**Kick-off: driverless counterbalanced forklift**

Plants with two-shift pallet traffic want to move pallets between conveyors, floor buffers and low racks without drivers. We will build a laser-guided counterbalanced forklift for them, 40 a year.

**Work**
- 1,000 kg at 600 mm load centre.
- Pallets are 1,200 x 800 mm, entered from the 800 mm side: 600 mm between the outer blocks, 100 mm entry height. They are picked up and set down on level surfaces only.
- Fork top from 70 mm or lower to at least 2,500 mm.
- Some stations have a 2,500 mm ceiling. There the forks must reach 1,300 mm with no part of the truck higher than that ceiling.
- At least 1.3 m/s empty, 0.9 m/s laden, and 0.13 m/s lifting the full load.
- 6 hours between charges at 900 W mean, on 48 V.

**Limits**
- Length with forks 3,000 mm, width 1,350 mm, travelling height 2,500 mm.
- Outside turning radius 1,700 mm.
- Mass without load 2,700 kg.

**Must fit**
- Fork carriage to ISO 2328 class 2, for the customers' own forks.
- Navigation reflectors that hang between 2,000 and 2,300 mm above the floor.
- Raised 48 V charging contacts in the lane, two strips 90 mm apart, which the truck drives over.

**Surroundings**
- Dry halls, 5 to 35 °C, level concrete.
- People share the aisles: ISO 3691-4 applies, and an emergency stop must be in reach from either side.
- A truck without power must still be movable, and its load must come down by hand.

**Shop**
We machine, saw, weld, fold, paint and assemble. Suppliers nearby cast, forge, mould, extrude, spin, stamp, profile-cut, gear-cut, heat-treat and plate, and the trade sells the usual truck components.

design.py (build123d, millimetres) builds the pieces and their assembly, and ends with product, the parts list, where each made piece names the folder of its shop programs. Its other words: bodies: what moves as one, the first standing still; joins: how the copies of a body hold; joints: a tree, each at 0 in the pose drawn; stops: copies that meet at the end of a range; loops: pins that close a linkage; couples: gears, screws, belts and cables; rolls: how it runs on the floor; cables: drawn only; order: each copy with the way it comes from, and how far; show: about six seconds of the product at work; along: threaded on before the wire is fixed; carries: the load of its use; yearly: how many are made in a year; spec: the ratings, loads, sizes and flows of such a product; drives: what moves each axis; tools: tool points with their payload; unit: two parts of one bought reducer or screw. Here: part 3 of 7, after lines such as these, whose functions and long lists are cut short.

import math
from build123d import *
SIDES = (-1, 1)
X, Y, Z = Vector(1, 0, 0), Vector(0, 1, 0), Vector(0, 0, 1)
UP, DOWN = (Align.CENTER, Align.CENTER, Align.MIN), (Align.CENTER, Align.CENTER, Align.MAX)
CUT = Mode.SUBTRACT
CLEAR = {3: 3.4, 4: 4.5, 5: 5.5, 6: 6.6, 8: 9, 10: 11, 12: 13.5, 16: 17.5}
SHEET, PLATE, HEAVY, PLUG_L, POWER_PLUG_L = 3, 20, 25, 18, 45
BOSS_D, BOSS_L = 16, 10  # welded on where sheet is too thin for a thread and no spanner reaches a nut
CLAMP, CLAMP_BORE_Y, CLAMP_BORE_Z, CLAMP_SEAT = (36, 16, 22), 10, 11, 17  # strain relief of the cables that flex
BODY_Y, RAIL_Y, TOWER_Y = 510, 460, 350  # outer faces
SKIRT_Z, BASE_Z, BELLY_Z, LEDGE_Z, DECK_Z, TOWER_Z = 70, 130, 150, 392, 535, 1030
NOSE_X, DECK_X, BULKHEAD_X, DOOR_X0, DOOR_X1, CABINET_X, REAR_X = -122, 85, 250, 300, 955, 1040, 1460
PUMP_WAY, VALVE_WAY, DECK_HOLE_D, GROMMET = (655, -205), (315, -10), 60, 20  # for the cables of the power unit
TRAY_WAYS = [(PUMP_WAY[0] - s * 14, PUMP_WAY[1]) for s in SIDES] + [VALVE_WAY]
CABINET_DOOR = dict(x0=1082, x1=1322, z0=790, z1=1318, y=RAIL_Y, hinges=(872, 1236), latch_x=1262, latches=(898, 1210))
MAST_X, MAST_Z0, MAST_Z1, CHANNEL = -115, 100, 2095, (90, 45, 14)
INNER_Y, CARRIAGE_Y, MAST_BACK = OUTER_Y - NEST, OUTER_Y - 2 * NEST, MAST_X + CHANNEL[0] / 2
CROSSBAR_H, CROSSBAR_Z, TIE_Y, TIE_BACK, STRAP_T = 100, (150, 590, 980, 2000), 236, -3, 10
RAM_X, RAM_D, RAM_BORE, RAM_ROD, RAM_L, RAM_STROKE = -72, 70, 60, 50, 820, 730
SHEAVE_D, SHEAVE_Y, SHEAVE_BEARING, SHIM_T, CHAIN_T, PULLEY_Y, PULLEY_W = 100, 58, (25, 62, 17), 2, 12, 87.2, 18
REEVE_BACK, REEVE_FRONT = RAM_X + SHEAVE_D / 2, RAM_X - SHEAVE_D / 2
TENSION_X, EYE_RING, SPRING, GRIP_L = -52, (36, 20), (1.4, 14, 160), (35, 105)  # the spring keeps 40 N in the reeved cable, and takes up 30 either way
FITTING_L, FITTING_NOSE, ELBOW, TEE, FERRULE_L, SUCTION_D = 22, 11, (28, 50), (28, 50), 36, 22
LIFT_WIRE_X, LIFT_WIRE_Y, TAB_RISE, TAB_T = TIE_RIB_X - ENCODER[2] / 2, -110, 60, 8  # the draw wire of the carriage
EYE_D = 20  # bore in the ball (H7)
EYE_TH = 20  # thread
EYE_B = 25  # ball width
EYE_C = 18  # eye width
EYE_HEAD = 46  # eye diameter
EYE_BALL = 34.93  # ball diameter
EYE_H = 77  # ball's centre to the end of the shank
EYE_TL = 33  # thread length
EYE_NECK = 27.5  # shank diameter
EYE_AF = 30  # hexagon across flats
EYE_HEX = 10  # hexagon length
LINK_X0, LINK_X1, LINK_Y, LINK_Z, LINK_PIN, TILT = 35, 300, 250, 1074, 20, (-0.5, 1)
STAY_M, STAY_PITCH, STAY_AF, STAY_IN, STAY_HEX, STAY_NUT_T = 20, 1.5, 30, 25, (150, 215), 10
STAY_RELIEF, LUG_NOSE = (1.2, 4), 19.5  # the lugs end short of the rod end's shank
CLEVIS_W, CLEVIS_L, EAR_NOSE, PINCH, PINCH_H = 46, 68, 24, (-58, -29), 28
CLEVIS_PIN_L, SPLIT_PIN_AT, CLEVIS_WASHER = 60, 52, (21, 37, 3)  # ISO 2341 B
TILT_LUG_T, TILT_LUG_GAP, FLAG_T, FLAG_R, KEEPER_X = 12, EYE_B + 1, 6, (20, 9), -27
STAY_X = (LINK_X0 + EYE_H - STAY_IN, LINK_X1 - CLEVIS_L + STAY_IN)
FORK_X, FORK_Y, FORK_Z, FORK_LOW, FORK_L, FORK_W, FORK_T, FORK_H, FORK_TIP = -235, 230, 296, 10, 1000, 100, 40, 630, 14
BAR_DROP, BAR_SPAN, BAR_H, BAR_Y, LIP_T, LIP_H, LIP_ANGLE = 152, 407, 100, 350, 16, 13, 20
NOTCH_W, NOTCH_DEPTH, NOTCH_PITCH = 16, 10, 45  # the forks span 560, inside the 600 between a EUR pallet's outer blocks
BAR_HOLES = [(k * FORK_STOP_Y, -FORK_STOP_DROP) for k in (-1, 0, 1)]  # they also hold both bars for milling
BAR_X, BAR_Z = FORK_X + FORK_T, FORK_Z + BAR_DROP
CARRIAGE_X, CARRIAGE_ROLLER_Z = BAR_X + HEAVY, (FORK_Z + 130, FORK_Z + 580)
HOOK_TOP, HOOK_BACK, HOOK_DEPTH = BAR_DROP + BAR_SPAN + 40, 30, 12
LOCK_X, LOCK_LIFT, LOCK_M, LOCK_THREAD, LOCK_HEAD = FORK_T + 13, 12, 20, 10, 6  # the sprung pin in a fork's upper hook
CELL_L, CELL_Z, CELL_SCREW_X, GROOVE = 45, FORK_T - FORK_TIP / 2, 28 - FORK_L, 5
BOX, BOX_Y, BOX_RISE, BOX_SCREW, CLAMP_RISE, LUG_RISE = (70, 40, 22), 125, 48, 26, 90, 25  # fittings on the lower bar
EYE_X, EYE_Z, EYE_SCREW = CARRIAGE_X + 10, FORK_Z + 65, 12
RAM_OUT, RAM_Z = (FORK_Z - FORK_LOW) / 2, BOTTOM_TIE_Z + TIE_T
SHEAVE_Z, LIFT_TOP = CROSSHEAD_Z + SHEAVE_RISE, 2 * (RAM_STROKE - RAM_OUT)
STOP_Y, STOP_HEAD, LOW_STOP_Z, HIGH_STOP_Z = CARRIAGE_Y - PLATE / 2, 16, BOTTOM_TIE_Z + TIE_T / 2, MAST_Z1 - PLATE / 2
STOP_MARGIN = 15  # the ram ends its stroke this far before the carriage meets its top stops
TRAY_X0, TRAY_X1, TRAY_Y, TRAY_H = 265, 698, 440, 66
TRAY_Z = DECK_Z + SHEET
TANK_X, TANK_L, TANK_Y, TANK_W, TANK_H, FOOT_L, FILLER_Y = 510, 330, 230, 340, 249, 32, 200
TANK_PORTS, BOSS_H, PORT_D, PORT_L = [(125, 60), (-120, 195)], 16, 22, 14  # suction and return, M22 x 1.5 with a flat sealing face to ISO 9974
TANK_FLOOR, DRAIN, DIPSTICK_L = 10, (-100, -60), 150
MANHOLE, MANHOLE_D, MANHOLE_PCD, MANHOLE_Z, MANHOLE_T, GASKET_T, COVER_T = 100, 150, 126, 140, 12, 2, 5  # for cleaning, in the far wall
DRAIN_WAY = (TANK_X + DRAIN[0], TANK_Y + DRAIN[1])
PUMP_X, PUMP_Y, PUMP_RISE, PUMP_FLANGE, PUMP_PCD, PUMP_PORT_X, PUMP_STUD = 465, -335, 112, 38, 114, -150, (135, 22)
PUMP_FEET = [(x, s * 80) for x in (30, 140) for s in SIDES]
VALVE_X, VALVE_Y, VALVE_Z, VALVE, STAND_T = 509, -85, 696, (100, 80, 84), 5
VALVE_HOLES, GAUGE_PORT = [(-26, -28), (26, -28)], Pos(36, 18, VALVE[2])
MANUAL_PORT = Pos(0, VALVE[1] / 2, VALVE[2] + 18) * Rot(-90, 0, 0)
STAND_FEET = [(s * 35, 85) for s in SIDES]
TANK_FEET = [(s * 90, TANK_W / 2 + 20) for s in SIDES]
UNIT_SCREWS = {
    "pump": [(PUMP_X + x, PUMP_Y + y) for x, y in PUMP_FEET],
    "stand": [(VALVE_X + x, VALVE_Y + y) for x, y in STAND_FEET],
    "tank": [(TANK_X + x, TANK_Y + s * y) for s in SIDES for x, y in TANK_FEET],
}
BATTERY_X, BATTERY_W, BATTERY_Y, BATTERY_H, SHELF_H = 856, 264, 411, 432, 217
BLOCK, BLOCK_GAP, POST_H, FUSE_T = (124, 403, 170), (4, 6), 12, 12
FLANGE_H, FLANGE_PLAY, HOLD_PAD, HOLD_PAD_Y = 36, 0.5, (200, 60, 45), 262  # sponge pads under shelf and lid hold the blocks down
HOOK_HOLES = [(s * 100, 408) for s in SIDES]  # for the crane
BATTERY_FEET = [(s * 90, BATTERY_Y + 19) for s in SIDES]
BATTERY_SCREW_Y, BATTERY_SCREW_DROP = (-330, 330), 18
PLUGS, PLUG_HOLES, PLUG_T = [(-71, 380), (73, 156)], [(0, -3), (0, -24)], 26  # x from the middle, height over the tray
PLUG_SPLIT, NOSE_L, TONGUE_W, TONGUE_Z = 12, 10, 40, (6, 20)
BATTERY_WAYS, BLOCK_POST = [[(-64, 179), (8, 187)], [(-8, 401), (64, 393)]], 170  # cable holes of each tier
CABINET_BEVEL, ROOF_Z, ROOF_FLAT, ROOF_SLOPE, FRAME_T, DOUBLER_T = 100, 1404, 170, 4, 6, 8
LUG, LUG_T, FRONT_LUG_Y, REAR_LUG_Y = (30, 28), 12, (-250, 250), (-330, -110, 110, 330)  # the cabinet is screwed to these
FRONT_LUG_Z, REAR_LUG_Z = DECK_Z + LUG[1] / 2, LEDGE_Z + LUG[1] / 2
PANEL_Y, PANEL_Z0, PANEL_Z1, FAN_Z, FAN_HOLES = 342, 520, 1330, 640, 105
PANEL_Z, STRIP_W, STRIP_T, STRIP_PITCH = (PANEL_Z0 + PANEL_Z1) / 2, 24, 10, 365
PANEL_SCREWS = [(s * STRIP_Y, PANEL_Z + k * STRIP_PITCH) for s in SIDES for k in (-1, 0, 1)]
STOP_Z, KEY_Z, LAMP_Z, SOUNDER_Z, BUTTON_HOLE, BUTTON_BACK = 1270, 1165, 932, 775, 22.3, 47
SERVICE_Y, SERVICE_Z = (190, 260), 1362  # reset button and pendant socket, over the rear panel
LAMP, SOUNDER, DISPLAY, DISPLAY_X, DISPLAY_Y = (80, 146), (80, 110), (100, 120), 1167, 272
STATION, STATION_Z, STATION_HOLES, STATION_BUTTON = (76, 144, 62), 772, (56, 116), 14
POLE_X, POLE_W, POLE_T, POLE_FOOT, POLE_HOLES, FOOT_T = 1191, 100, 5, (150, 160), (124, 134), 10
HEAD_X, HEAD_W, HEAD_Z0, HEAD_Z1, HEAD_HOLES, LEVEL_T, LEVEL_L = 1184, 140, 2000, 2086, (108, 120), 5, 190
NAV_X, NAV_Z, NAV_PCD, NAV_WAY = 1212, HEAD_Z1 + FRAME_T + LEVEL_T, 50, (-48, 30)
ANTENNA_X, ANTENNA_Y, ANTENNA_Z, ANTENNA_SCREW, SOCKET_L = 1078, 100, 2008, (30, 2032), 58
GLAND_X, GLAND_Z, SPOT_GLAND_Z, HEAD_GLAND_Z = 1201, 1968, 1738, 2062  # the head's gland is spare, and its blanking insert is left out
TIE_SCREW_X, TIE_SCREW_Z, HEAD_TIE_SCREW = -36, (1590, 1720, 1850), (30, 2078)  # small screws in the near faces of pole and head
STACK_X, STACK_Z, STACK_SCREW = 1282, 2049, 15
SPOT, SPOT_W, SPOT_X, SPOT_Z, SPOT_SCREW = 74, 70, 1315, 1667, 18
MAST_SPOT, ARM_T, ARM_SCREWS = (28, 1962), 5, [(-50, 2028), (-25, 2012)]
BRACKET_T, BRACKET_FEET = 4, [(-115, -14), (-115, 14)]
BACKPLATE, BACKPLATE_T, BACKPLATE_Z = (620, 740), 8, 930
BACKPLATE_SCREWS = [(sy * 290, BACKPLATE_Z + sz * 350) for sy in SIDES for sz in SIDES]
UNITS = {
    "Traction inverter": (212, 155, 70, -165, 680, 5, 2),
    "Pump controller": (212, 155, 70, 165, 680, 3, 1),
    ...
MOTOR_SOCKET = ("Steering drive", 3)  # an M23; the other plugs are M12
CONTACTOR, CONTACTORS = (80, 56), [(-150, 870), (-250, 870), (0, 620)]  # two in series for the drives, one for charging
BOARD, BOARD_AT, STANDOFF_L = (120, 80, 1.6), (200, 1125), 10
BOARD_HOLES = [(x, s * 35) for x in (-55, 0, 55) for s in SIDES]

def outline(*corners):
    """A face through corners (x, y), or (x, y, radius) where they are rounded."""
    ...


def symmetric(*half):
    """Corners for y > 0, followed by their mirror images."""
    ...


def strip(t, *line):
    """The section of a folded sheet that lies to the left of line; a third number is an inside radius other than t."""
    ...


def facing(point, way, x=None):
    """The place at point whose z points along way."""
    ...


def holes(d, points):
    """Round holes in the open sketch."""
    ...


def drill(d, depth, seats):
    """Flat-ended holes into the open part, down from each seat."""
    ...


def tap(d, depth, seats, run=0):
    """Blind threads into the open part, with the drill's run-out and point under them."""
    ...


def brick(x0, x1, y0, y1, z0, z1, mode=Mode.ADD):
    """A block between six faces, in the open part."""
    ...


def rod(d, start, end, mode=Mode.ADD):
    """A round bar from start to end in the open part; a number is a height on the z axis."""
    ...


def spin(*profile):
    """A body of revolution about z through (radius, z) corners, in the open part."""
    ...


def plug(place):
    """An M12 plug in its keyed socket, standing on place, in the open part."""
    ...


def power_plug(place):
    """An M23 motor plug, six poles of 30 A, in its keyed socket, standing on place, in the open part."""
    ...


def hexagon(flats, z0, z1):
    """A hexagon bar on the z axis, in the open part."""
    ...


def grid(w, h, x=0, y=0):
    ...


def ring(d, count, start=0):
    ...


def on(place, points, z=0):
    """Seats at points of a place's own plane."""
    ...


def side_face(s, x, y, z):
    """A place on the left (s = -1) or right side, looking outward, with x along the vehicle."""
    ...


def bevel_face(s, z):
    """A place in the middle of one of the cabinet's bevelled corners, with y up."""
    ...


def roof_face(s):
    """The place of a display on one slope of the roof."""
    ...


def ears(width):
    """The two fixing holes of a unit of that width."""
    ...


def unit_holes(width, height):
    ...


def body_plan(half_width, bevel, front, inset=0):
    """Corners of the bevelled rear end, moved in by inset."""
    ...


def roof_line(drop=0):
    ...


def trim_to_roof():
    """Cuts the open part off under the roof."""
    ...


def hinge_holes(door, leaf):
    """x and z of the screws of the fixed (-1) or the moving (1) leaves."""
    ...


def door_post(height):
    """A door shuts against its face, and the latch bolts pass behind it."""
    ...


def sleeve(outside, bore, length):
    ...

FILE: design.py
def make_cable_grip():
    """A stocking of wire mesh, drawn as a sleeve; the inside of the spring's hook is at z = 0"""
    mouth, top = GRIP_L
    with BuildPart() as grip:
        with Locations(Pos(0, 0, 5.7) * Rot(90, 0, 0)):
            Torus(6.5, 0.8)
        for s in SIDES:
            rod(1.2, (s * 3, 0, 11.4), (s * 4.9, 0, mouth + 1))
        rod(11.6, mouth, top)
        rod(8, mouth, top, CUT)
    return grip.part


def make_cable_clamp():
    with BuildPart() as clamp:
        Box(*CLAMP, align=UP)
        fillet(clamp.edges().filter_by(Axis.Z), 2)
        for d, s in zip((8, 5), SIDES):
            rod(d, (s * CLAMP_BORE_Y, -CLAMP[1], CLAMP_BORE_Z), (s * CLAMP_BORE_Y, CLAMP[1], CLAMP_BORE_Z), CUT)
        rod(CLEAR[5], 0, CLAMP_SEAT, CUT)
        rod(9.5, CLAMP_SEAT, CLAMP[2], CUT)
    return clamp.part


def make_stay_screw():
    """Left-hand thread at z = 0, right-hand at the far end, each with a relief at the hexagon."""
    length, (low, high), (depth, width) = STAY_X[1] - STAY_X[0], [x - STAY_X[0] for x in STAY_HEX], STAY_RELIEF
    r, core = STAY_M / 2, STAY_M / 2 - depth
    with BuildPart() as stay:
        spin((0, 0), (core, 0), (r, depth), (r, low - width), (core, low - width), (core, high + width), (r, high + width), (r, length - depth), (core, length), (0, length))
        hexagon(STAY_AF, low, high)
    return stay.part


def make_eye_body():
    with BuildPart() as body:
        with Locations(Location((0, 0, 0), (90, 0, 0))):
            Cylinder(EYE_HEAD / 2, EYE_C)
        fillet(body.edges().filter_by(GeomType.CIRCLE), EYE_C * 0.15)
        with Locations((0, 0, -EYE_H)):
            Cylinder(EYE_NECK / 2, EYE_H - EYE_BALL / 4 - EYE_HEAD / 4, align=(Align.CENTER, Align.CENTER, Align.MIN))
        with BuildSketch(Plane.XY.offset(-EYE_H)):
            RegularPolygon(EYE_AF / 2, 6, major_radius=False)
        extrude(amount=EYE_HEX)
        with Locations((0, 0, -EYE_H)):
            Cylinder(EYE_TH / 2, EYE_TL, align=(Align.CENTER, Align.CENTER, Align.MIN), mode=Mode.SUBTRACT)  # tapped
        with Locations(Location((0, EYE_C / 2, 0), (90, 0, 0)), Location((0, -EYE_C / 2, 0), (90, 0, 0))):
            Cylinder(EYE_BALL * 0.35 + EYE_HEAD * 0.15, EYE_C * 0.1, mode=Mode.SUBTRACT)  # the race lies a little below the eye's faces
        Sphere(EYE_BALL / 2 + 0.03, mode=Mode.SUBTRACT)
    return body.part


def make_eye_ball():
    with BuildPart() as ball:
        Sphere(EYE_BALL / 2)
        Box(EYE_BALL, EYE_B, EYE_BALL, mode=Mode.INTERSECT)
        with Locations(Location((0, 0, 0), (90, 0, 0))):
            Cylinder(EYE_D / 2, EYE_B, mode=Mode.SUBTRACT)
    return ball.part


def make_stay_clevis():
    """Its pin on the y axis, its shank toward -x; the pinch screw draws the slit shank tight on the stay's thread."""
    half, (x, y), root = CLEVIS_W / 2, PINCH, -EAR_NOSE - 3
    with BuildPart() as clevis:
        extrude(Plane.XZ * outline((-35, -half), (half, -half, half - 0.5), (half, half, half - 0.5), (-35, half)), half, both=True)
        rod(CLEVIS_W - 2, (-35, 0, 0), (-CLEVIS_L, 0, 0))
        extrude(outline((-CLEVIS_L, 0), (-CLEVIS_L, y - 10, 6), (x + 10, y - 10, 6), (x + 10, 0)), PINCH_H / 2, both=True)
        brick(root, CLEVIS_W, -PLATE / 2 - 0.3, PLATE / 2 + 0.3, -half, half, CUT)
        rod(LINK_PIN + 0.05, (0, -half, 0), (0, half, 0), CUT)
        rod(STAY_M, (root, 0, 0), (-CLEVIS_L, 0, 0), CUT)
        brick(-CLEVIS_L, -38, y - 10, 0, -1, 1, CUT)
        rod(CLEAR[8], (x, y, -half), (x, y, half), CUT)
    return clevis.part


def make_clevis_pin():
    r = LINK_PIN / 2 - 0.02
    with BuildPart() as pin:
        spin((0, 5), (13, 5), (15, 3), (15, 0), (r, 0), (r, 4 - CLEVIS_PIN_L), (r - 1.6, -CLEVIS_PIN_L), (0, -CLEVIS_PIN_L))
        rod(5, (0, -LINK_PIN, -SPLIT_PIN_AT), (0, LINK_PIN, -SPLIT_PIN_AT), CUT)
    return pin.part


def make_split_pin():
    """Its eye at +z; the legs are opened under the clevis pin."""
    r = LINK_PIN / 2
    with BuildPart() as pin:
        rod(4.5, -r - 3, r + 2)
        with Locations(Pos(0, 0, r + 4.6) * Rot(90, 0, 0)):
            Torus(3.4, 1.1)
        for s in SIDES:
            rod(2, (s * 0.6, 0, -r - 1.5), (s * 10, 0, -r - 6.5))
    return pin.part


def make_eye_pin():
    """Welded into its flag, whose outer face is z = 0."""
    r, length = LINK_PIN / 2 - 0.025, FLAG_T + 2 * TILT_LUG_T + TILT_LUG_GAP + 3
    with BuildPart() as pin:
        spin((0, 0), (r - 1.5, 0), (r, -1.5), (r, 2 - length), (r - 1, -length), (0, -length))
    return pin.part


def make_pin_flag():
    """One screw through its tip keeps the eye pin in, and from turning."""
    (big, small), lean = FLAG_R, math.acos((FLAG_R[0] - FLAG_R[1]) / -KEEPER_X)
    touch = lambda x, r: (x - r * math.cos(lean), r * math.sin(lean))
    with BuildPart() as flag:
        with BuildSketch():
            Circle(big)
            with Locations((KEEPER_X, 0)):
                Circle(small)
            add(outline(*symmetric(touch(KEEPER_X, small), touch(0, big))))
            holes(LINK_PIN, [(0, 0)])
            holes(CLEAR[6], [(KEEPER_X, 0)])
        extrude(amount=-FLAG_T)
    return flag.part


def make_spotlight():
    """It shines along -z, and turns on the threads in its sides."""
    with BuildPart() as lamp:
        Box(SPOT, SPOT_W, SPOT)
        fillet(lamp.edges().filter_by(Axis.Y), 9)
        for y in (-24, -12, 0, 12, 24):
            brick(-SPOT, SPOT, y - 2, y + 2, SPOT / 2 - 8, SPOT, CUT)
        rod(52, -SPOT / 2, 4 - SPOT / 2, CUT)
        tap(8, 14, [facing((0, s * SPOT_W / 2, 0), Y * s) for s in SIDES])
    return lamp.part


def make_spotlight_lens():
    with BuildPart() as lens:
        rod(52, 1 - SPOT / 2, 4 - SPOT / 2)
    return lens.part


def make_lamp_arm():
    with BuildPart() as arm:
        with BuildSketch(Plane.XZ):
            with BuildLine():
                Line(ARM_SCREWS[0], MAST_SPOT)
            for x, z in (ARM_SCREWS[0], MAST_SPOT):
                with Locations((x, z)):
                    Circle(16)
            make_hull()
            holes(CLEAR[6], ARM_SCREWS)
            holes(CLEAR[8], [MAST_SPOT])
        extrude(amount=ARM_T)
    return arm.part


# ---------------------------------------------------------------- carriage and forks


def make_carriage_plate():
    """Its step and its top edge meet the stop screws of the inner mast; the fork hooks slide past its relieved front."""
    low, high = CARRIAGE_ROLLER_Z
    step, top, back = LOW_STOP_Z + STOP_HEAD / 2 + 2 * RAM_OUT, HIGH_STOP_Z - STOP_HEAD / 2 - LIFT_TOP, MAST_BACK - 3
    relief, under, over = BAR_X + HOOK_BACK + 5, BAR_Z + 2 * LIP_H, BAR_Z + BAR_SPAN - 2 * LIP_H
    with BuildPart() as plate:
        with BuildSketch(Plane.XZ):
            add(outline((relief, low - 36, 10), (back - 12, low - 36, 15), (back - 12, step), (back, step), (back, top - STOP_MARGIN), (back - 14, top - STOP_MARGIN),
                (back - 20, top), (relief, top, 10), (relief, over + 10), (CARRIAGE_X, over), (CARRIAGE_X, under), (relief, under - 10)))
            holes(PLATE, [(MAST_X, low), (MAST_X, high)])
        extrude(amount=PLATE / 2, both=True)
    return plate.part


def fork_bar(notches, taps=()):
    """ISO 2328 class 2 bar: its face at x = 0, the edge of its lip at z = 0, with the 20 degree flank behind it."""
    with BuildPart() as bar:
        with BuildSketch(Plane.YZ):
            Rectangle(2 * BAR_Y, BAR_H, align=(Align.CENTER, Align.MAX))
            for y, width, depth in notches:
                with Locations((y, 0)):
                    Rectangle(width, 2 * depth, mode=CUT)
            for d, points in taps:
                holes(d, points)
        extrude(amount=HEAVY)
        extrude(Plane.XZ * outline((LIP_T, 0), (HEAVY, 0), (HEAVY, (LIP_T - HEAVY) / math.tan(math.radians(LIP_ANGLE)))), BAR_Y, both=True, mode=CUT)
    return bar.part


def make_upper_bar():
    notches = [(s * (FORK_Y + k * NOTCH_PITCH), NOTCH_W, NOTCH_DEPTH) for s in SIDES for k in range(-3, 2)]
    return fork_bar(notches, [(10, BAR_HOLES)])


def make_lower_bar():
    """Fitted upside down; with the middle stop screw out, a fork comes off through its notch."""
    return fork_bar([(0, FORK_W + 5, LIP_H)], [(5, [(-BOX_Y + s * BOX_SCREW, -BOX_RISE) for s in SIDES]), (CLEAR[10], BAR_HOLES)])


def make_chain_lug():
    with BuildPart() as lug:
        with BuildSketch():
            add(outline(*symmetric((CARRIAGE_X - RAM_X + SHEAVE_D / 2, 17), (17, 17, 15))))
            Circle(CLEAR[12] / 2, mode=CUT)
        extrude(amount=HEAVY)
    return lug.part


def make_clamp_lug():
    """Brings the cable's clamp, on its end at x = 0, plumb under the pulley."""
    with BuildPart() as lug:
        with BuildSketch():
            Rectangle(REEVE_FRONT - CLAMP_BORE_Z - CARRIAGE_X, CLAMP[0], align=(Align.MAX, Align.CENTER))
        extrude(amount=PLATE / 2, both=True)
        tap(5, 12, [facing((0, 0, 0), X)])
    return lug.part


def make_photocell_arm():
    """Hangs between the chain lugs, behind the path of the fork hooks."""
    top, half = BAR_Z + LUG_RISE + HEAVY - EYE_Z, SHEAVE_Y - 17
    with BuildPart() as arm:
        with BuildSketch():
            add(outline((-22, -22, 5), (22, -22, 5), (half, top - HEAVY), (half, top), (-half, top), (-half, top - HEAVY)))
            holes(4, [(s * EYE_SCREW, 0) for s in SIDES])
        extrude(amount=-STRAP_T)
    return arm.part


def make_wire_tab():
    with BuildPart() as tab:
        with BuildSketch():
            add(outline(*symmetric((CARRIAGE_X - LIFT_WIRE_X, 12), (12, 12, 10))))
            Circle(1.5, mode=CUT)
        extrude(amount=TAB_T)
    return tab.part


def groove_line():
    """x and z of the cable groove in a fork's side, on the blade's neutral axis."""
    return [(CELL_L + 16 - FORK_L, CELL_Z), (-0.6 * FORK_L, FORK_T / 2), (FORK_T + 18, FORK_T / 2)]


def cell_seat(y):
    """A place on the axis of the set screw that holds the tip's photocell."""
    return facing((CELL_SCREW_X, -y, CELL_Z), -Y)


def make_fork():
    """Forged, with welded hooks; the heel's face at x = 0."""
    back, lip, top = FORK_T + HOOK_BACK, FORK_T + LIP_T + 0.4, BAR_DROP + BAR_SPAN
    flank, pocket = lip + HOOK_DEPTH * math.tan(math.radians(LIP_ANGLE)), CELL_L + 2 - FORK_L
    with BuildPart() as fork:
        extrude(Plane.XZ * outline((-FORK_L, FORK_T, 3), (-FORK_L, FORK_T - FORK_TIP, 3), (-0.6 * FORK_L, 0), (FORK_T, 0, 45),
            (FORK_T, FORK_H, 8), (0, FORK_H, 25), (0, FORK_T, 12)), FORK_W / 2, both=True)
        extrude(outline(*symmetric((-FORK_L - 1, 22), (-FORK_L + 70, FORK_W / 2 + 1), (back, FORK_W / 2 + 1))), FORK_H, mode=Mode.INTERSECT)
        extrude(Plane.XZ * outline((FORK_T, top), (lip, top), (flank, top - HOOK_DEPTH), (back, top - HOOK_DEPTH), (back, HOOK_TOP, 8), (FORK_T, HOOK_TOP)), 40, both=True)
        extrude(Plane.XZ * outline((FORK_T, BAR_DROP - 0.5), (lip, BAR_DROP - 0.5), (flank, BAR_DROP + HOOK_DEPTH), (back, BAR_DROP + HOOK_DEPTH),
            (back, BAR_DROP - 30, 8), (FORK_T, BAR_DROP - 40)), 40, both=True)
        drill(NOTCH_W - 0.3, HOOK_TOP - top + HOOK_DEPTH, [Pos(LOCK_X, 0, HOOK_TOP)])
        drill(LOCK_M, LOCK_THREAD + 2, [Pos(LOCK_X, 0, HOOK_TOP)])
        rod(8.1, (-FORK_L, 0, CELL_Z), (pocket, 0, CELL_Z), CUT)
        drill(4, FORK_W / 2, [cell_seat(FORK_W / 2)])
        brick(pocket, pocket + 30, -5, FORK_W / 2, CELL_Z - 4.5, CELL_Z + 3, CUT)
        edges = [[(x, z + s * GROOVE / 2) for x, z in groove_line()][::s] for s in SIDES]
        extrude(Plane.XZ.offset(GROOVE - FORK_W / 2) * outline(*edges[0], *edges[1]), -GROOVE, mode=CUT)
    return fork.part


def make_fork_pin():
    """Captive in its guide, whose spring presses it through the top hook into a notch of the upper bar."""
    r, knob = NOTCH_W / 2 - 0.25, HOOK_TOP + LOCK_HEAD - BAR_DROP - BAR_SPAN + NOTCH_DEPTH
    collar = knob - LOCK_HEAD - LOCK_THREAD - LOCK_LIFT
    with BuildPart() as pin:
        spin((0, 0), (6.5, 0), (r, 1.5), (r, collar), (4, collar), (4, knob), (6, knob), (4, knob + 6), (4, knob + 14), (8, knob + 16), (8, knob + 24, 2), (0, knob + 24))
    return pin.part


def make_pin_guide():
    with BuildPart() as guide:
        with BuildSketch():
            RegularPolygon(10.5, 6, major_radius=False, rotation=30)
        extrude(amount=LOCK_HEAD)
        rod(LOCK_M, -LOCK_THREAD, 0)
        rod(8.1, -LOCK_THREAD, LOCK_HEAD, CUT)
    return guide.part


def make_tip_photocell():
    with BuildPart() as cell:
        rod(8, -CELL_L, 0)
    return cell.part


def small_box(width, height, depth, d, reach):
    """A potted sensor or junction box with through holes."""
    with BuildPart() as box:
        with BuildSketch():
            RectangleRounded(width, height, 4)
            holes(CLEAR[d], [(s * reach, 0) for s in SIDES])
        extrude(amount=depth)
        chamfer(box.faces().sort_by(Axis.Z)[-1].outer_wire().edges(), 1)
    return box.part


def make_junction_box():
    return small_box(*BOX, 5, BOX_SCREW)


def make_pallet_photocell():
    return small_box(36, 44, 16, 4, EYE_SCREW)


def make_inclinometer():
    return small_box(BOX[0], 50, BOX[2], 5, BOX_SCREW)


# ---------------------------------------------------------------- hydraulic power unit


def make_unit_tray():
    middle, half = (TRAY_X0 + TRAY_X1) / 2, (TRAY_X1 - TRAY_X0) / 2
    pan = lambda a, b: strip(SHEET, (a, TRAY_H), (a, 0), (b, 0), (b, TRAY_H))
    with BuildPart() as tray:
        extrude(Plane.XZ * pan(TRAY_X0, TRAY_X1), TRAY_Y - 8, both=True)
        extrude(Plane.YZ.offset(middle) * pan(-TRAY_Y, TRAY_Y), half - 8, both=True)
        drill(CLEAR[8], SHEET, on(Pos(), [p for points in UNIT_SCREWS.values() for p in points], SHEET))
        drill(GROMMET, SHEET, on(Pos(), TRAY_WAYS, SHEET))
        drill(DECK_HOLE_D, SHEET, [Pos(*DRAIN_WAY, SHEET)])
    return tray.part


def make_tank_shell():
    with BuildPart() as shell:
        extrude(Plane.XZ * strip(SHEET, (-TANK_L / 2, TANK_H), (-TANK_L / 2, TANK_FLOOR), (TANK_L / 2, TANK_FLOOR), (TANK_L / 2, TANK_H)), TANK_W / 2 - SHEET, both=True)
        drill(PORT_D + 2, SHEET, [Pos(*DRAIN, TANK_FLOOR + SHEET)])
    return shell.part


def footed_end(half_width, face, height, foot):
    """An end wall whose inside lies at y = -face, with its foot folded outward."""
    extrude(Plane.YZ * strip(SHEET, (-face - foot, 0), (-face, 0), (-face, height)), half_width, both=True)


def tank_end(d, ports):
    with BuildPart() as end:
        footed_end(TANK_L / 2, TANK_W / 2 - SHEET, TANK_H, FOOT_L + SHEET)
        drill(CLEAR[8], SHEET, [Pos(x, -y, SHEET) for x, y in TANK_FEET])
        drill(d, SHEET, [side_face(-1, x, TANK_W / 2, z) for x, z in ports])
    return end.part


def make_tank_front():
    return tank_end(PORT_D + 2, TANK_PORTS)


def make_tank_back():
    return tank_end(MANHOLE, [(0, MANHOLE_Z)])


def make_tank_lid():
    with BuildPart() as lid:
        with BuildSketch():
            Rectangle(TANK_L, TANK_W)
            holes(PORT_D + 2, [(0, FILLER_Y - TANK_Y)])
        extrude(amount=SHEET)
    return lid.part


def make_port_boss():
    with BuildPart() as boss:
        rod(38, 0, BOSS_H)
        chamfer(boss.edges().group_by(Axis.Z)[-1], 1)
        rod(PORT_D, 0, BOSS_H, CUT)
    return boss.part


def manhole_disc(thickness, screw_d, bore=0):
    with BuildPart() as disc:
        with BuildSketch():
            Circle(MANHOLE_D / 2)
            holes(screw_d, ring(MANHOLE_PCD, 6))
            if bore:
                Circle(bore / 2, mode=CUT)
        extrude(amount=thickness)
    return disc.part


def make_manhole_ring():
    return manhole_disc(MANHOLE_T, 6, MANHOLE)


def make_manhole_gasket():
    return manhole_disc(GASKET_T, CLEAR[6], MANHOLE)


def make_manhole_cover():
    return manhole_disc(COVER_T, CLEAR[6])


def make_port_plug():
    with BuildPart() as stopper:
        spin((0, -PORT_L), (PORT_D / 2, -PORT_L), (PORT_D / 2, 0), (13.5, 0), (13.5, 4), (12.5, 5), (0, 5))
        with BuildSketch(Plane.XY.offset(5)):
            RegularPolygon(5, 6, major_radius=False)
        extrude(amount=-8, mode=CUT)
    return stopper.part


def make_suction_strainer():
    with BuildPart() as strainer:
        spin((7, -PORT_L), (PORT_D / 2, -PORT_L), (PORT_D / 2, 0), (15, 0), (15, 10), (23, 10), (23, 90, 3), (0, 90), (0, 88), (21, 88), (21, 12), (7, 12))
    return strainer.part


def make_hose_fitting():
    with BuildPart() as fitting:
        hexagon(27, 0, 9)
        rod(PORT_D, -PORT_L, FITTING_L)
        rod(14, -PORT_L, FITTING_L, CUT)
    return fitting.part


def make_filler_cap():
    with BuildPart() as cap:
        spin((0, -PORT_L), (PORT_D / 2, -PORT_L), (PORT_D / 2, 0), (18, 0), (14, 16), (25, 20), (25, 32, 4), (0, 32))
        rod(5, -DIPSTICK_L, -PORT_L)
        with Locations((0, 0, 16)), PolarLocations(29, 6):
            Cylinder(8, 20, align=UP, mode=CUT)
    return cap.part

def flange_seats(x):
    return on(facing((x, 0, PUMP_RISE), -X), ring(PUMP_PCD, 4, 45))


def make_pump_motor():
    """Its axis along x over the foot, its flange at x = 0."""
    at = lambda x: (x, 0, PUMP_RISE)
    with BuildPart() as motor:
        rod(130, at(0), at(160))
        rod(118, at(160), at(178))
        brick(15, 155, -45, 45, 8, PUMP_RISE - 40)
        brick(15, 155, -92, 92, 0, 8)
        drill(CLEAR[8], 8, on(Pos(), PUMP_FEET, 8))
        tap(6, 14, flange_seats(0))
        for x, y in symmetric(PUMP_STUD):
            rod(12, (x, y, PUMP_RISE + 50), (x, y, PUMP_RISE + 82))
    return motor.part


def make_pump_bell():
    with BuildPart() as bell:
        rod(100, (-106, 0, PUMP_RISE), (-PUMP_FLANGE, 0, PUMP_RISE))
        rod(70, (-106, 0, PUMP_RISE), (-PUMP_FLANGE, 0, PUMP_RISE), CUT)
    return bell.part


def make_gear_pump():
    """With the flange that joins it to the motor."""
    with BuildPart() as pump:
        rod(132, (-PUMP_FLANGE, 0, PUMP_RISE), (0, 0, PUMP_RISE))
        chamfer(pump.edges().filter_by(GeomType.CIRCLE), 3)
        rod(70, (-106, 0, PUMP_RISE), (-PUMP_FLANGE, 0, PUMP_RISE))
        with BuildSketch(Plane.YZ.offset(-106)):
            with Locations((0, PUMP_RISE + 6)):
                RectangleRounded(84, 88, 12)
        extrude(amount=-88)
        for x in (-124, -178):  # joints of flange, body and cover
            brick(x - 0.6, x + 0.6, -42, -40.5, PUMP_RISE - 40, PUMP_RISE + 52, CUT)
        rod(26, (PUMP_PORT_X, -44, PUMP_RISE + 6), (PUMP_PORT_X, 50, PUMP_RISE + 6))
        rod(22, (PUMP_PORT_X, 0, PUMP_RISE + 40), (PUMP_PORT_X, 0, PUMP_RISE + 62))
        drill(CLEAR[6], PUMP_FLANGE, flange_seats(-PUMP_FLANGE))
    return pump.part


def make_valve_stand():
    top, web = VALVE_Z - TRAY_Z, VALVE[1] / 2 + 18
    with BuildPart() as stand:
        extrude(Plane.YZ * strip(STAND_T, (-VALVE[1] / 2, top - STAND_T), (web - STAND_T, top - STAND_T), (web - STAND_T, 0), (web + 42, 0)),
            VALVE[0] / 2, both=True)
        with BuildSketch(Plane.XY.offset(top)):
            with Locations((0, 10)):
                RectangleRounded(80, 46, 6)  # the hoses leave the block downward
        extrude(amount=-STAND_T, mode=CUT)
        drill(CLEAR[8], STAND_T, on(Pos(), VALVE_HOLES, top))
        drill(CLEAR[8], STAND_T, on(Pos(), STAND_FEET, STAND_T))
    return stand.part


def valve_ports():
    """The cavities of the three cartridge valves (lift, lowering, load holding), then the filter's thread."""
    return [facing(point, -X, -Y) for point in ((-VALVE[0] / 2, -20, 22), (-VALVE[0] / 2, 20, 44),
        (-45, 15, VALVE[2] + 21))] + [facing((VALVE[0] / 2, 0, 44), X)]


def make_valve_block():
    """Check, relief and load-holding valves in one manifold."""
    with BuildPart() as block:
        Box(*VALVE, align=UP)
        brick(-45, 22, -10, VALVE[1] / 2, VALVE[2], VALVE[2] + 40)
        drill(PORT_D, PORT_L + 2, valve_ports())
        drill(12, PORT_L, [GAUGE_PORT, MANUAL_PORT])
        drill(CLEAR[8], VALVE[2], on(Pos(), VALVE_HOLES, VALVE[2]))
        with BuildSketch(Plane.XZ.offset(VALVE[1] / 2)):
            with Locations((-14, 28), (16, 56)):
                RegularPolygon(11, 6)
        extrude(amount=7)
    return block.part


def make_valve_coil():
    with BuildPart() as coil:
        rod(38, 0, 62)
        rod(PORT_D, -PORT_L, 76)
        brick(-13, 13, 10, 32, 12, 42)
    return coil.part


def make_lowering_valve():
    with BuildPart() as valve:
        hexagon(19, 0, 12)
        rod(12, -12, 0)
        rod(6, 0, 12, CUT)
    return valve.part


def make_lowering_knob():
    """Screwed out, its needle lets a load down without current."""
    with BuildPart() as knob:
        spin((0, 0), (3, 0), (3, 18), (12, 18), (12, 30, 2), (0, 30))
    return knob.part


def make_pressure_sensor():
    with BuildPart() as sensor:
        with BuildSketch():
            RegularPolygon(9.5, 6, major_radius=False, rotation=30)
        extrude(amount=8)
        rod(12, -12, 0)
        rod(19, 8, 38)
        plug(Pos(0, 0, 38))
    return sensor.part


def make_oil_filter():
    with BuildPart() as can:
        spin((0, -PORT_L), (PORT_D / 2, -PORT_L), (PORT_D / 2, 0), (20, 0), (20, 12), (36, 12), (36, 100, 12), (0, 100))
    return can.part


# ---------------------------------------------------------------- battery


def plug_seats(depth=0):
    """The screws of both connectors, on the face of a battery end."""
    return [side_face(-1, x + u, BATTERY_Y + SHEET + depth, z + v) for x, z in PLUGS for u, v in PLUG_HOLES]


def battery_seats(sides=SIDES):
    """The screws in the case's sides: first the shelf's, then the lid's."""
    return [facing((s * BATTERY_W / 2, y, z - BATTERY_SCREW_DROP), X * s) for z in (SHELF_H, BATTERY_H) for s in sides for y in BATTERY_SCREW_Y]


def make_battery_tray():
    edge = RAIL_Y - 2
    with BuildPart() as tray:
        extrude(Plane.YZ * strip(SHEET, (-edge, 36), (-edge, 0), (edge, 0), (edge, 36)), BATTERY_W / 2 + 4, both=True)
        drill(CLEAR[10], SHEET, [Pos(x, s * y, SHEET) for s in SIDES for x, y in BATTERY_FEET])
    return tray.part


def make_battery_side():
    """One side and half the floor; the two are welded down the middle."""
    with BuildPart() as side:
        extrude(Plane.XZ * strip(SHEET, (-BATTERY_W / 2, BATTERY_H), (-BATTERY_W / 2, 0), (0, 0)), BATTERY_Y, both=True)
        drill(CLEAR[6], SHEET, battery_seats([-1]))
    return side.part


def make_battery_end():
    with BuildPart() as end:
        footed_end(BATTERY_W / 2, BATTERY_Y, BATTERY_H, FOOT_L + SHEET)
        with BuildSketch(Plane.XZ.offset(BATTERY_Y)):
            for z, height in ((72, 96), (288, 110)):
                with Locations((0, z)), GridLocations(76, 0, 3, 1):
                    RectangleRounded(66, height, 8)
            with Locations(*BATTERY_WAYS[0], *BATTERY_WAYS[1]):
                Circle(GROMMET / 2)
            with Locations(*HOOK_HOLES):
                Circle(12)
        extrude(amount=SHEET, mode=CUT)
        drill(CLEAR[6], SHEET, plug_seats())
        drill(CLEAR[10], SHEET, [Pos(x, -y, SHEET) for x, y in BATTERY_FEET])
    return end.part


def battery_deck(vents):
    """A shelf or lid that hangs between the case's sides; its top at z = 0."""
    half = BATTERY_W / 2 - SHEET - FLANGE_PLAY
    with BuildPart() as deck:
        extrude(Plane.XZ * strip(SHEET, (half, -FLANGE_H), (half, 0), (-half, 0), (-half, -FLANGE_H)), BATTERY_Y - 1, both=True)
        drill(26, SHEET, on(Pos(), vents))
        drill(CLEAR[6], SHEET, [facing((s * half, y, -BATTERY_SCREW_DROP), X * s) for s in SIDES for y in BATTERY_SCREW_Y])
    return deck.part


def make_battery_shelf():
    return battery_deck([(0, -105), (0, 105)])


def make_battery_lid():
    return battery_deck([(70 * i, 105 * k) for i in (-1, 0, 1) for k in range(-3, 4)])


def block_posts():
    return [Pos(0, s * BLOCK_POST, BLOCK[2] + POST_H) for s in SIDES]


def make_battery_block():
    with BuildPart() as block:
        Box(*BLOCK, align=UP)
        fillet(block.edges().filter_by(Axis.Y), 5)
        for s in SIDES:
            rod(20, (0, s * BLOCK_POST, BLOCK[2]), (0, s * BLOCK_POST, BLOCK[2] + POST_H))
            brick(-45, 45, s * 100, s * 150, BLOCK[2] - 28, BLOCK[2], CUT)  # a sunk handle
            brick(-45, 45, s * 119, s * 131, BLOCK[2] - 7, BLOCK[2])
        drill(8, POST_H, block_posts())
    return block.part


def make_string_fuse():
    with BuildPart() as fuse:
        with BuildSketch():
            RectangleRounded(22, 22, 2)
            Circle(4.2, mode=CUT)
        extrude(amount=FUSE_T)
    return fuse.part


def terminal_cap(skirt, rise):
    """A rubber boot that grips a post screw's head, rise above the post; the leads leave through slots in its skirt."""
    with BuildPart() as cap:
        spin((0, rise + 8), (6.4, rise + 8), (6.4, rise + 1), (skirt / 2, rise + 1), (skirt / 2, 1 - POST_H),
            (skirt / 2 + 2, 1 - POST_H), (skirt / 2 + 2, rise + 3), (9, rise + 10), (0, rise + 10))
        with Locations((0, 0, rise - 1)), PolarLocations(0, 2, angular_range=180):
            Box(skirt + 10, 10, rise + POST_H, align=DOWN, mode=CUT)
    return cap.part


def make_post_cap():
    return terminal_cap(24, 0)


def make_fuse_cap():
    return terminal_cap(32, FUSE_T)


def make_hold_pad():
    with BuildPart() as pad:
        Box(*HOLD_PAD, align=DOWN)
    return pad.part


def make_battery_socket():
    with BuildPart() as socket:
        extrude(outline((-30, -42, 10), (30, -42, 10), (30, PLUG_SPLIT), (-30, PLUG_SPLIT)), PLUG_T)
        chamfer(socket.edges().group_by(Axis.Z)[-1], 2)
        brick(-22.1, 22.1, PLUG_SPLIT - NOSE_L - 0.2, PLUG_SPLIT, TONGUE_Z[0] - 0.1, TONGUE_Z[1] + 0.1, CUT)
        drill(CLEAR[6], PLUG_T, on(Pos(), PLUG_HOLES, PLUG_T))
    return socket.part


def handle_outline():
    """The handle, with the barbed tongue that holds it in the plug."""
    half = [(TONGUE_W / 2, 26), (TONGUE_W / 2 - 4, 42), (TONGUE_W / 2, 42), (TONGUE_W / 2, 62), (54, 124, 10)]
    return Pos(0, 0, TONGUE_Z[0]) * outline(*half, *[(-x, *rest) for x, *rest in half[::-1]])


def make_battery_plug():
    with BuildPart() as plug:
        extrude(outline((-30, PLUG_SPLIT), (30, PLUG_SPLIT), (30, 22), (24, 42), (-24, 42), (-30, 22)), PLUG_T)
        chamfer(plug.edges().group_by(Axis.Z)[-1], 2)
        brick(-22, 22, PLUG_SPLIT - NOSE_L, PLUG_SPLIT, *TONGUE_Z)
        extrude(handle_outline(), TONGUE_Z[1] - TONGUE_Z[0], mode=CUT)
    return plug.part


def make_plug_handle():
    with BuildPart() as handle:
        extrude(handle_outline(), TONGUE_Z[1] - TONGUE_Z[0])
        extrude(outline((-12, 70, 4), (12, 70, 4), (36, 113, 4), (-36, 113, 4)), PLUG_T, mode=CUT)
    return handle.part


# ---------------------------------------------------------------- cabinet


def bezel_holes(size):
    return [(0, s * (size[1] / 2 - 8)) for s in SIDES]


def make_cabinet_shell():
    door = CABINET_DOOR
    with BuildPart() as shell:
        extrude(Pos(0, 0, LEDGE_Z) * strip(SHEET, *symmetric(*body_plan(RAIL_Y, CABINET_BEVEL, CABINET_X))[::-1]), ROOF_Z - LEDGE_Z)
        trim_to_roof()
        brick(door["x0"], door["x1"], -BODY_Y, BODY_Y, door["z0"] - 2, door["z1"] + 2, CUT)
        brick(REAR_X - 10, REAR_X, 27 - PANEL_Y, PANEL_Y - 27, PANEL_Z0 + 20, PANEL_Z1 - 20, CUT)
        drill(CLEAR[6], SHEET, [facing((REAR_X, y, z), X) for y, z in PANEL_SCREWS])
        drill(CLEAR[8], SHEET, [facing((REAR_X, y, REAR_LUG_Z), X) for y in REAR_LUG_Y])
        drill(BUTTON_HOLE, SHEET, [facing((REAR_X, y, SERVICE_Z), X) for y in SERVICE_Y])
        for s in SIDES:
            drill(CLEAR[5], SHEET, [side_face(s, x, RAIL_Y, z) for x, z in hinge_holes(door, -1)])
            drill(BUTTON_HOLE, SHEET, [bevel_face(s, z) for z in (STOP_Z, KEY_Z, LAMP_Z, SOUNDER_Z)])
            drill(4, SHEET, on(bevel_face(s, LAMP_Z), bezel_holes(LAMP)) + on(bevel_face(s, SOUNDER_Z), bezel_holes(SOUNDER)))
    return shell.part


def make_cabinet_wall():
    with BuildPart() as wall:
        with BuildSketch(Plane.YZ.offset(CABINET_X)):
            add(outline((SHEET - RAIL_Y, LEDGE_Z), (RAIL_Y - SHEET, LEDGE_Z), (RAIL_Y - SHEET, ROOF_Z), (SHEET - RAIL_Y, ROOF_Z)))
            with Locations((-240, 462), (240, 462)):
                RectangleRounded(360, 100, 20, mode=CUT)  # cable ways under the deck
            holes(CLEAR[8], [(y, FRONT_LUG_Z) for y in FRONT_LUG_Y])
        extrude(amount=SHEET)
        trim_to_roof()
    return wall.part


def make_cabinet_roof():
    with BuildPart() as roof:
        extrude(Plane.YZ * strip(SHEET, *roof_line()), REAR_X + 10, dir=X)
        extrude(outline(*symmetric(*body_plan(RAIL_Y, CABINET_BEVEL, CABINET_X))), ROOF_Z + 10, mode=Mode.INTERSECT)
        drill(80, SHEET, [Pos(POLE_X, 0, ROOF_Z)])
        drill(CLEAR[8], SHEET, on(Pos(), grid(*POLE_HOLES, POLE_X), ROOF_Z))
        for s in SIDES:
            drill(CLEAR[4], SHEET + 1, on(roof_face(s), bezel_holes(DISPLAY), 0.5))
            drill(20, SHEET + 1, on(roof_face(s), [(0, 0)], 0.5))
    return roof.part


def make_roof_doubler():
    with BuildPart() as doubler:
        with BuildSketch():
            RectangleRounded(220, 300, 10)
            Circle(40, mode=CUT)
            holes(8, grid(*POLE_HOLES))
        extrude(amount=-DOUBLER_T)
    return doubler.part


def make_floor_frame():
    side, *bevel = body_plan(RAIL_Y, CABINET_BEVEL, CABINET_X + SHEET, SHEET)
    with BuildPart() as frame:
        with BuildSketch():
            add(outline(*symmetric(side, *[(*p, 6) for p in bevel])))
            add(outline(*symmetric(*[(*p, 10) for p in body_plan(RAIL_Y, CABINET_BEVEL, CABINET_X + 33, 36)])), mode=CUT)
            with Locations(*[(REAR_X - SHEET, y) for y in REAR_LUG_Y]):
                RectangleRounded(2 * LUG_T + 12, LUG[0] + 12, 3, mode=CUT)
        extrude(amount=FRAME_T)
    return frame.part


def make_cabinet_post():
    return door_post(CABINET_DOOR["z1"] - CABINET_DOOR["z0"] - 20)


def make_panel_strip():
    """Stiffens one edge of the rear opening and holds the panel's screws."""
    with BuildPart() as bar:
        with BuildSketch():
            RectangleRounded(STRIP_W, 2 * STRIP_PITCH + 40, 3)
            holes(6, [(0, k * STRIP_PITCH) for k in (-1, 0, 1)])
        extrude(amount=STRIP_T)
    return bar.part


def make_rear_panel():
    with BuildPart() as panel:
        with BuildSketch(Plane.YZ):
            with Locations((0, PANEL_Z)):
                RectangleRounded(2 * PANEL_Y, PANEL_Z1 - PANEL_Z0, 8)
            for z, length in ((FAN_Z, 88), (PANEL_Z1 - 110, 240)):  # air in, air out
                with Locations((0, z)), GridLocations(0, 13, 1, 8):
                    SlotOverall(length, 7, mode=CUT)
            holes(CLEAR[6], PANEL_SCREWS)
            holes(CLEAR[4], grid(FAN_HOLES, FAN_HOLES, 0, FAN_Z))
        extrude(amount=SHEET)
    return panel.part


def make_filter_fan():
    with BuildPart() as fan:
        with BuildSketch():
            RectangleRounded(120, 120, 6)
            Circle(57.8, mode=CUT)
            Circle(21)
            with PolarLocations(39, 7):
                Rectangle(42, 9, rotation=20)
            holes(4.3, grid(FAN_HOLES, FAN_HOLES))
        extrude(amount=25)
        with BuildSketch(Plane.XY.offset(25)):  # finger guard
            for radius in range(59, 20, -8):
                Circle(radius)
                Circle(radius - 2, mode=CUT)
            with PolarLocations(0, 2, angular_range=180):
                Rectangle(116, 2)
        extrude(amount=2)
    return fan.part


def bezel(size, depth):
    """A flat black housing with a screw near each end."""
    with BuildPart() as housing:
        with BuildSketch():
            RectangleRounded(*size, 6)
        extrude(amount=depth)
        chamfer(housing.edges().group_by(Axis.Z)[-1], 1.5)
        drill(CLEAR[4], depth, on(Pos(), bezel_holes(size), depth))
        drill(8, 2.5, on(Pos(), bezel_holes(size), depth))
    return housing.part


def make_signal_lamp():
    return bezel(LAMP, 6)


def make_lamp_lens():
    with BuildPart() as lens:
        with BuildSketch(Plane.XY.offset(6)):
            with Locations((0, 30)):
                SlotOverall(56, 44, rotation=90)
        extrude(amount=5)
        fillet(lens.edges().group_by(Axis.Z)[-1], 3)
    return lens.part


def make_sounder():
    with BuildPart() as sounder:
        add(bezel(SOUNDER, 6))
        with Locations((0, 0, 6)), GridLocations(0, 9, 1, 8):
            Box(56, 3, 4, mode=CUT)
    return sounder.part


def make_display():
    return bezel(DISPLAY, 12)


def button_body(plate):
    """The body of a 22 mm button or key switch, with its contact blocks; a legend plate this thick lies under its collar."""
    with BuildPart() as body:
        spin((0, -13), (11, -13), (11, plate), (14.75, plate), (14.75, 12, 1.2), (0, 12))
        rod(21, -BUTTON_BACK, -13)
    return body.part


def make_button_cap():
    with BuildPart() as cap:
        spin((0, 12), (11, 12), (11, 16, 1.5), (0, 16))
    return cap.part


def make_pendant_socket():
    """With its dust cap screwed on."""
    with BuildPart() as socket:
        spin((0, -13), (11, -13), (11, 0), (14, 0), (14, 4, 1), (8, 4), (8, 18, 1.5), (0, 18))
        rod(15, -BUTTON_BACK, -13)
    return socket.part


def make_button_nut():
    return sleeve(29, 22, 6)


def make_stop_head():
    with BuildPart() as head:
        spin((0, 12), (9, 12), (9, 21), (15, 21, 1.5), (15, 32, 7), (0, 32))
    return head.part


def make_switch_key():
    with BuildPart() as key:
        rod(20, 12, 22)
        extrude(Plane.YZ * outline((-5, 22), (5, 22), (12, 34, 4), (12, 48, 6), (-12, 48, 6), (-12, 34, 4)), 1.2, both=True)
    return key.part


def make_legend_plate():
    with BuildPart() as plate:
        rod(60, 0, 1)
        rod(BUTTON_HOLE, 0, 1, CUT)
    return plate.part


def make_button_box():
    width, height, depth = STATION
    with BuildPart() as box:
        with BuildSketch():
            RectangleRounded(width, height, 6)
        extrude(amount=depth)
        fillet(box.edges().group_by(Axis.Z)[-1], 3)
        Box(width - 8, STATION_HOLES[1] - 16, depth - SHEET, align=UP, mode=CUT)
        drill(BUTTON_HOLE, SHEET, [Pos(0, STATION_BUTTON, depth)])
        drill(CLEAR[4], depth, on(Pos(), grid(*STATION_HOLES), depth))
        drill(8, depth - 30, on(Pos(), grid(*STATION_HOLES), depth))
    return box.part


# ---------------------------------------------------------------- electrics on the backplate


def make_screw_boss():
    with BuildPart() as boss:
        rod(BOSS_D, 0, BOSS_L)
        chamfer(boss.edges().group_by(Axis.Z)[-1], 0.5)
        rod(6, 0, BOSS_L, CUT)
    return boss.part


def make_backplate():
    """It is also the heat sink of the drives."""
    with BuildPart() as plate:
        with BuildSketch():
            with Locations((0, BACKPLATE_Z)):
                RectangleRounded(*BACKPLATE, 8)
            holes(CLEAR[6], BACKPLATE_SCREWS)
            holes(5, [(y + u, z + v) for w, h, _, y, z, *_ in UNITS.values() for u, v in unit_holes(w, h)])
            holes(5, [(y + u, z + v) for y, z in CONTACTORS for u, v in ears(CONTACTOR[0])])
            holes(3, [(BOARD_AT[0] + u, BOARD_AT[1] + v) for u, v in BOARD_HOLES])
        extrude(amount=-BACKPLATE_T)
    return plate.part


def terminals(name):
    """The feet of a unit's power studs, along its lower edge, and of its plugs, along the upper one."""
    width, height, depth, _, _, studs, plugs = UNITS[name]
    row = lambda count, v: [Pos((k + 0.5 - count / 2) * (width - 32) / count, v, depth) for k in range(count)]
    return row(studs, min(0, 22 - height / 2)), row(plugs, height / 2 - 20)


def control_unit(name, slots=0):
    """A cased unit on its base plate; slots divide a row of modules or terminals."""
    (width, height, depth, *_), (studs, plugs) = UNITS[name], terminals(name)
    with BuildPart() as unit:
        with BuildSketch():
            RectangleRounded(width, height, 4)
            holes(CLEAR[5], unit_holes(width, height))
        extrude(amount=5)
        Box(width - 32, height - 4, depth, align=UP)
        chamfer(unit.edges().group_by(Axis.Z)[-1], 3)
        if slots:
            with Locations((0, 0, depth)), GridLocations((width - 32) / (slots + 1), 0, slots, 1):
                Box(1, height, 12, mode=CUT)
        for stud in studs:
            with Locations(stud):
                Cylinder(8, 14, align=UP)
        for k, place in enumerate(plugs):
            (power_plug if (name, k) == MOTOR_SOCKET else plug)(place)
    return unit.part


def make_contactor():
    with BuildPart() as contactor:
        with BuildSketch():
            SlotOverall(CONTACTOR[0], 24)
            holes(CLEAR[5], ears(CONTACTOR[0]))
        extrude(amount=5)
        rod(CONTACTOR[1] - 4, 0, 58)
        for s in SIDES:
            rod(12, (0, s * 14, 58), (0, s * 14, 72))
    return contactor.part


def make_standoff():
    with BuildPart() as standoff:
        with BuildSketch():
            RegularPolygon(2.75, 6, major_radius=False)
        extrude(amount=STANDOFF_L)
        rod(3, -6, 0)
        drill(3, 7, [Pos(0, 0, STANDOFF_L)])
    return standoff.part


def make_output_board():
    with BuildPart() as board:
        with BuildSketch():
            RectangleRounded(*BOARD[:2], 3)
            holes(3.2, BOARD_HOLES)
        extrude(amount=BOARD[2])
    return board.part


# ---------------------------------------------------------------- pole


def square_tube(width, z0, z1):
    with BuildSketch(Plane.XY.offset(z0)) as section:
        RectangleRounded(width, width, 2 * POLE_T)
        RectangleRounded(width - 2 * POLE_T, width - 2 * POLE_T, POLE_T, mode=CUT)
    extrude(section.sketch, z1 - z0)


def pole_glands():
    """Cable glands on the pole, from its axis."""
    return [side_face(s, GLAND_X - POLE_X, POLE_W / 2, GLAND_Z) for s in SIDES] + [facing((POLE_W / 2, 0, SPOT_GLAND_Z), X)]


def make_pole():
    with BuildPart() as pole:
        square_tube(POLE_W, ROOF_Z + FOOT_T, HEAD_Z0 - FRAME_T)
        drill(12, POLE_T, pole_glands())
        drill(5, POLE_T, [facing((POLE_W / 2, s * SPOT_SCREW, SPOT_Z), X) for s in SIDES])
        drill(4, POLE_T, [side_face(-1, TIE_SCREW_X, POLE_W / 2, z) for z in TIE_SCREW_Z])
    return pole.part


def make_pole_foot():
    with BuildPart() as foot:
        with BuildSketch():
            RectangleRounded(*POLE_FOOT, 10)
            Circle(40, mode=CUT)
            holes(CLEAR[8], grid(*POLE_HOLES))
        extrude(amount=FOOT_T)
    return foot.part


def make_head_floor():
    with BuildPart() as floor:
        with BuildSketch():
            RectangleRounded(HEAD_W, HEAD_W, 2 * POLE_T)
            holes(80, [(POLE_X - HEAD_X, 0)])
        extrude(amount=-FRAME_T)
    return floor.part


def make_head():
    with BuildPart() as head:
        square_tube(HEAD_W, HEAD_Z0, HEAD_Z1)
        drill(5, POLE_T, [facing((-HEAD_W / 2, s * ANTENNA_SCREW[0], ANTENNA_SCREW[1]), -X) for s in SIDES])
        drill(5, POLE_T, [facing((HEAD_W / 2, s * STACK_SCREW, STACK_Z), X) for s in SIDES])
        drill(10, POLE_T, [facing((HEAD_W / 2, 0, STACK_Z), X)])
        drill(4, POLE_T, [side_face(-1, HEAD_TIE_SCREW[0], HEAD_W / 2, HEAD_TIE_SCREW[1])])
        drill(12, POLE_T, [facing((-HEAD_W / 2, 0, HEAD_GLAND_Z), -X)])
    return head.part


def make_head_flange():
    with BuildPart() as flange:
        with BuildSketch():
            RectangleRounded(HEAD_W, HEAD_W, 2 * POLE_T)
            RectangleRounded(120, 96, 8, mode=CUT)
            holes(5, grid(*HEAD_HOLES))
        extrude(amount=FRAME_T)
    return flange.part


def make_levelling_plate():
    with BuildPart() as plate:
        with BuildSketch():
            with Locations(((LEVEL_L - HEAD_W) / 2, 0)):
                RectangleRounded(LEVEL_L, HEAD_W, 2 * POLE_T)
            holes(CLEAR[5], grid(*HEAD_HOLES) + [(NAV_X - HEAD_X + x, y) for x, y in ring(NAV_PCD, 3)])
            holes(12, [NAV_WAY])
        extrude(amount=LEVEL_T)
    return plate.part


def make_navigation_scanner():
    with BuildPart() as scanner:
        spin((0, 0), (46, 0), (46, 30, 4), (38, 48), (12, 48), (12, 92), (31, 92), (31, 99, 2), (0, 99))
        tap(5, 10, [facing((x, y, 0), -Z) for x, y in ring(NAV_PCD, 3)])
    return scanner.part


def make_navigation_window():
    with BuildPart() as window:
        spin((25, 48), (28, 48), (29, 92), (26, 92))
    return window.part


def make_antenna_bracket():
    front, reach = HEAD_X - HEAD_W / 2, ANTENNA_X - 18
    with BuildPart() as bracket:
        extrude(Plane.XZ * strip(BRACKET_T, (reach, ANTENNA_Z - BRACKET_T), (front, ANTENNA_Z - BRACKET_T), (front, ANTENNA_SCREW[1] + 12)), 45, both=True)
        with BuildSketch(Plane.XY.offset(ANTENNA_Z)):
            with Locations((ANTENNA_X, 0)):
                RectangleRounded(36, 2 * ANTENNA_Y + 36, 8)
        extrude(amount=-BRACKET_T)
        drill(16.5, BRACKET_T, [Pos(ANTENNA_X, s * ANTENNA_Y, ANTENNA_Z) for s in SIDES])
        drill(CLEAR[5], BRACKET_T, [facing((front - BRACKET_T, s * ANTENNA_SCREW[0], ANTENNA_SCREW[1]), -X) for s in SIDES])
    return bracket.part


def make_antenna():
    with BuildPart() as antenna:
        spin((0, 3), (11, 3), (10, 142, 6), (0, 142))
    return antenna.part


def make_antenna_socket():
    with BuildPart() as socket:
        spin((0, 3), (11, 3), (11, 0), (8, 0), (8, -20), (7.5, -20), (7.5, -42), (4, -SOCKET_L), (0, -SOCKET_L))
    return socket.part
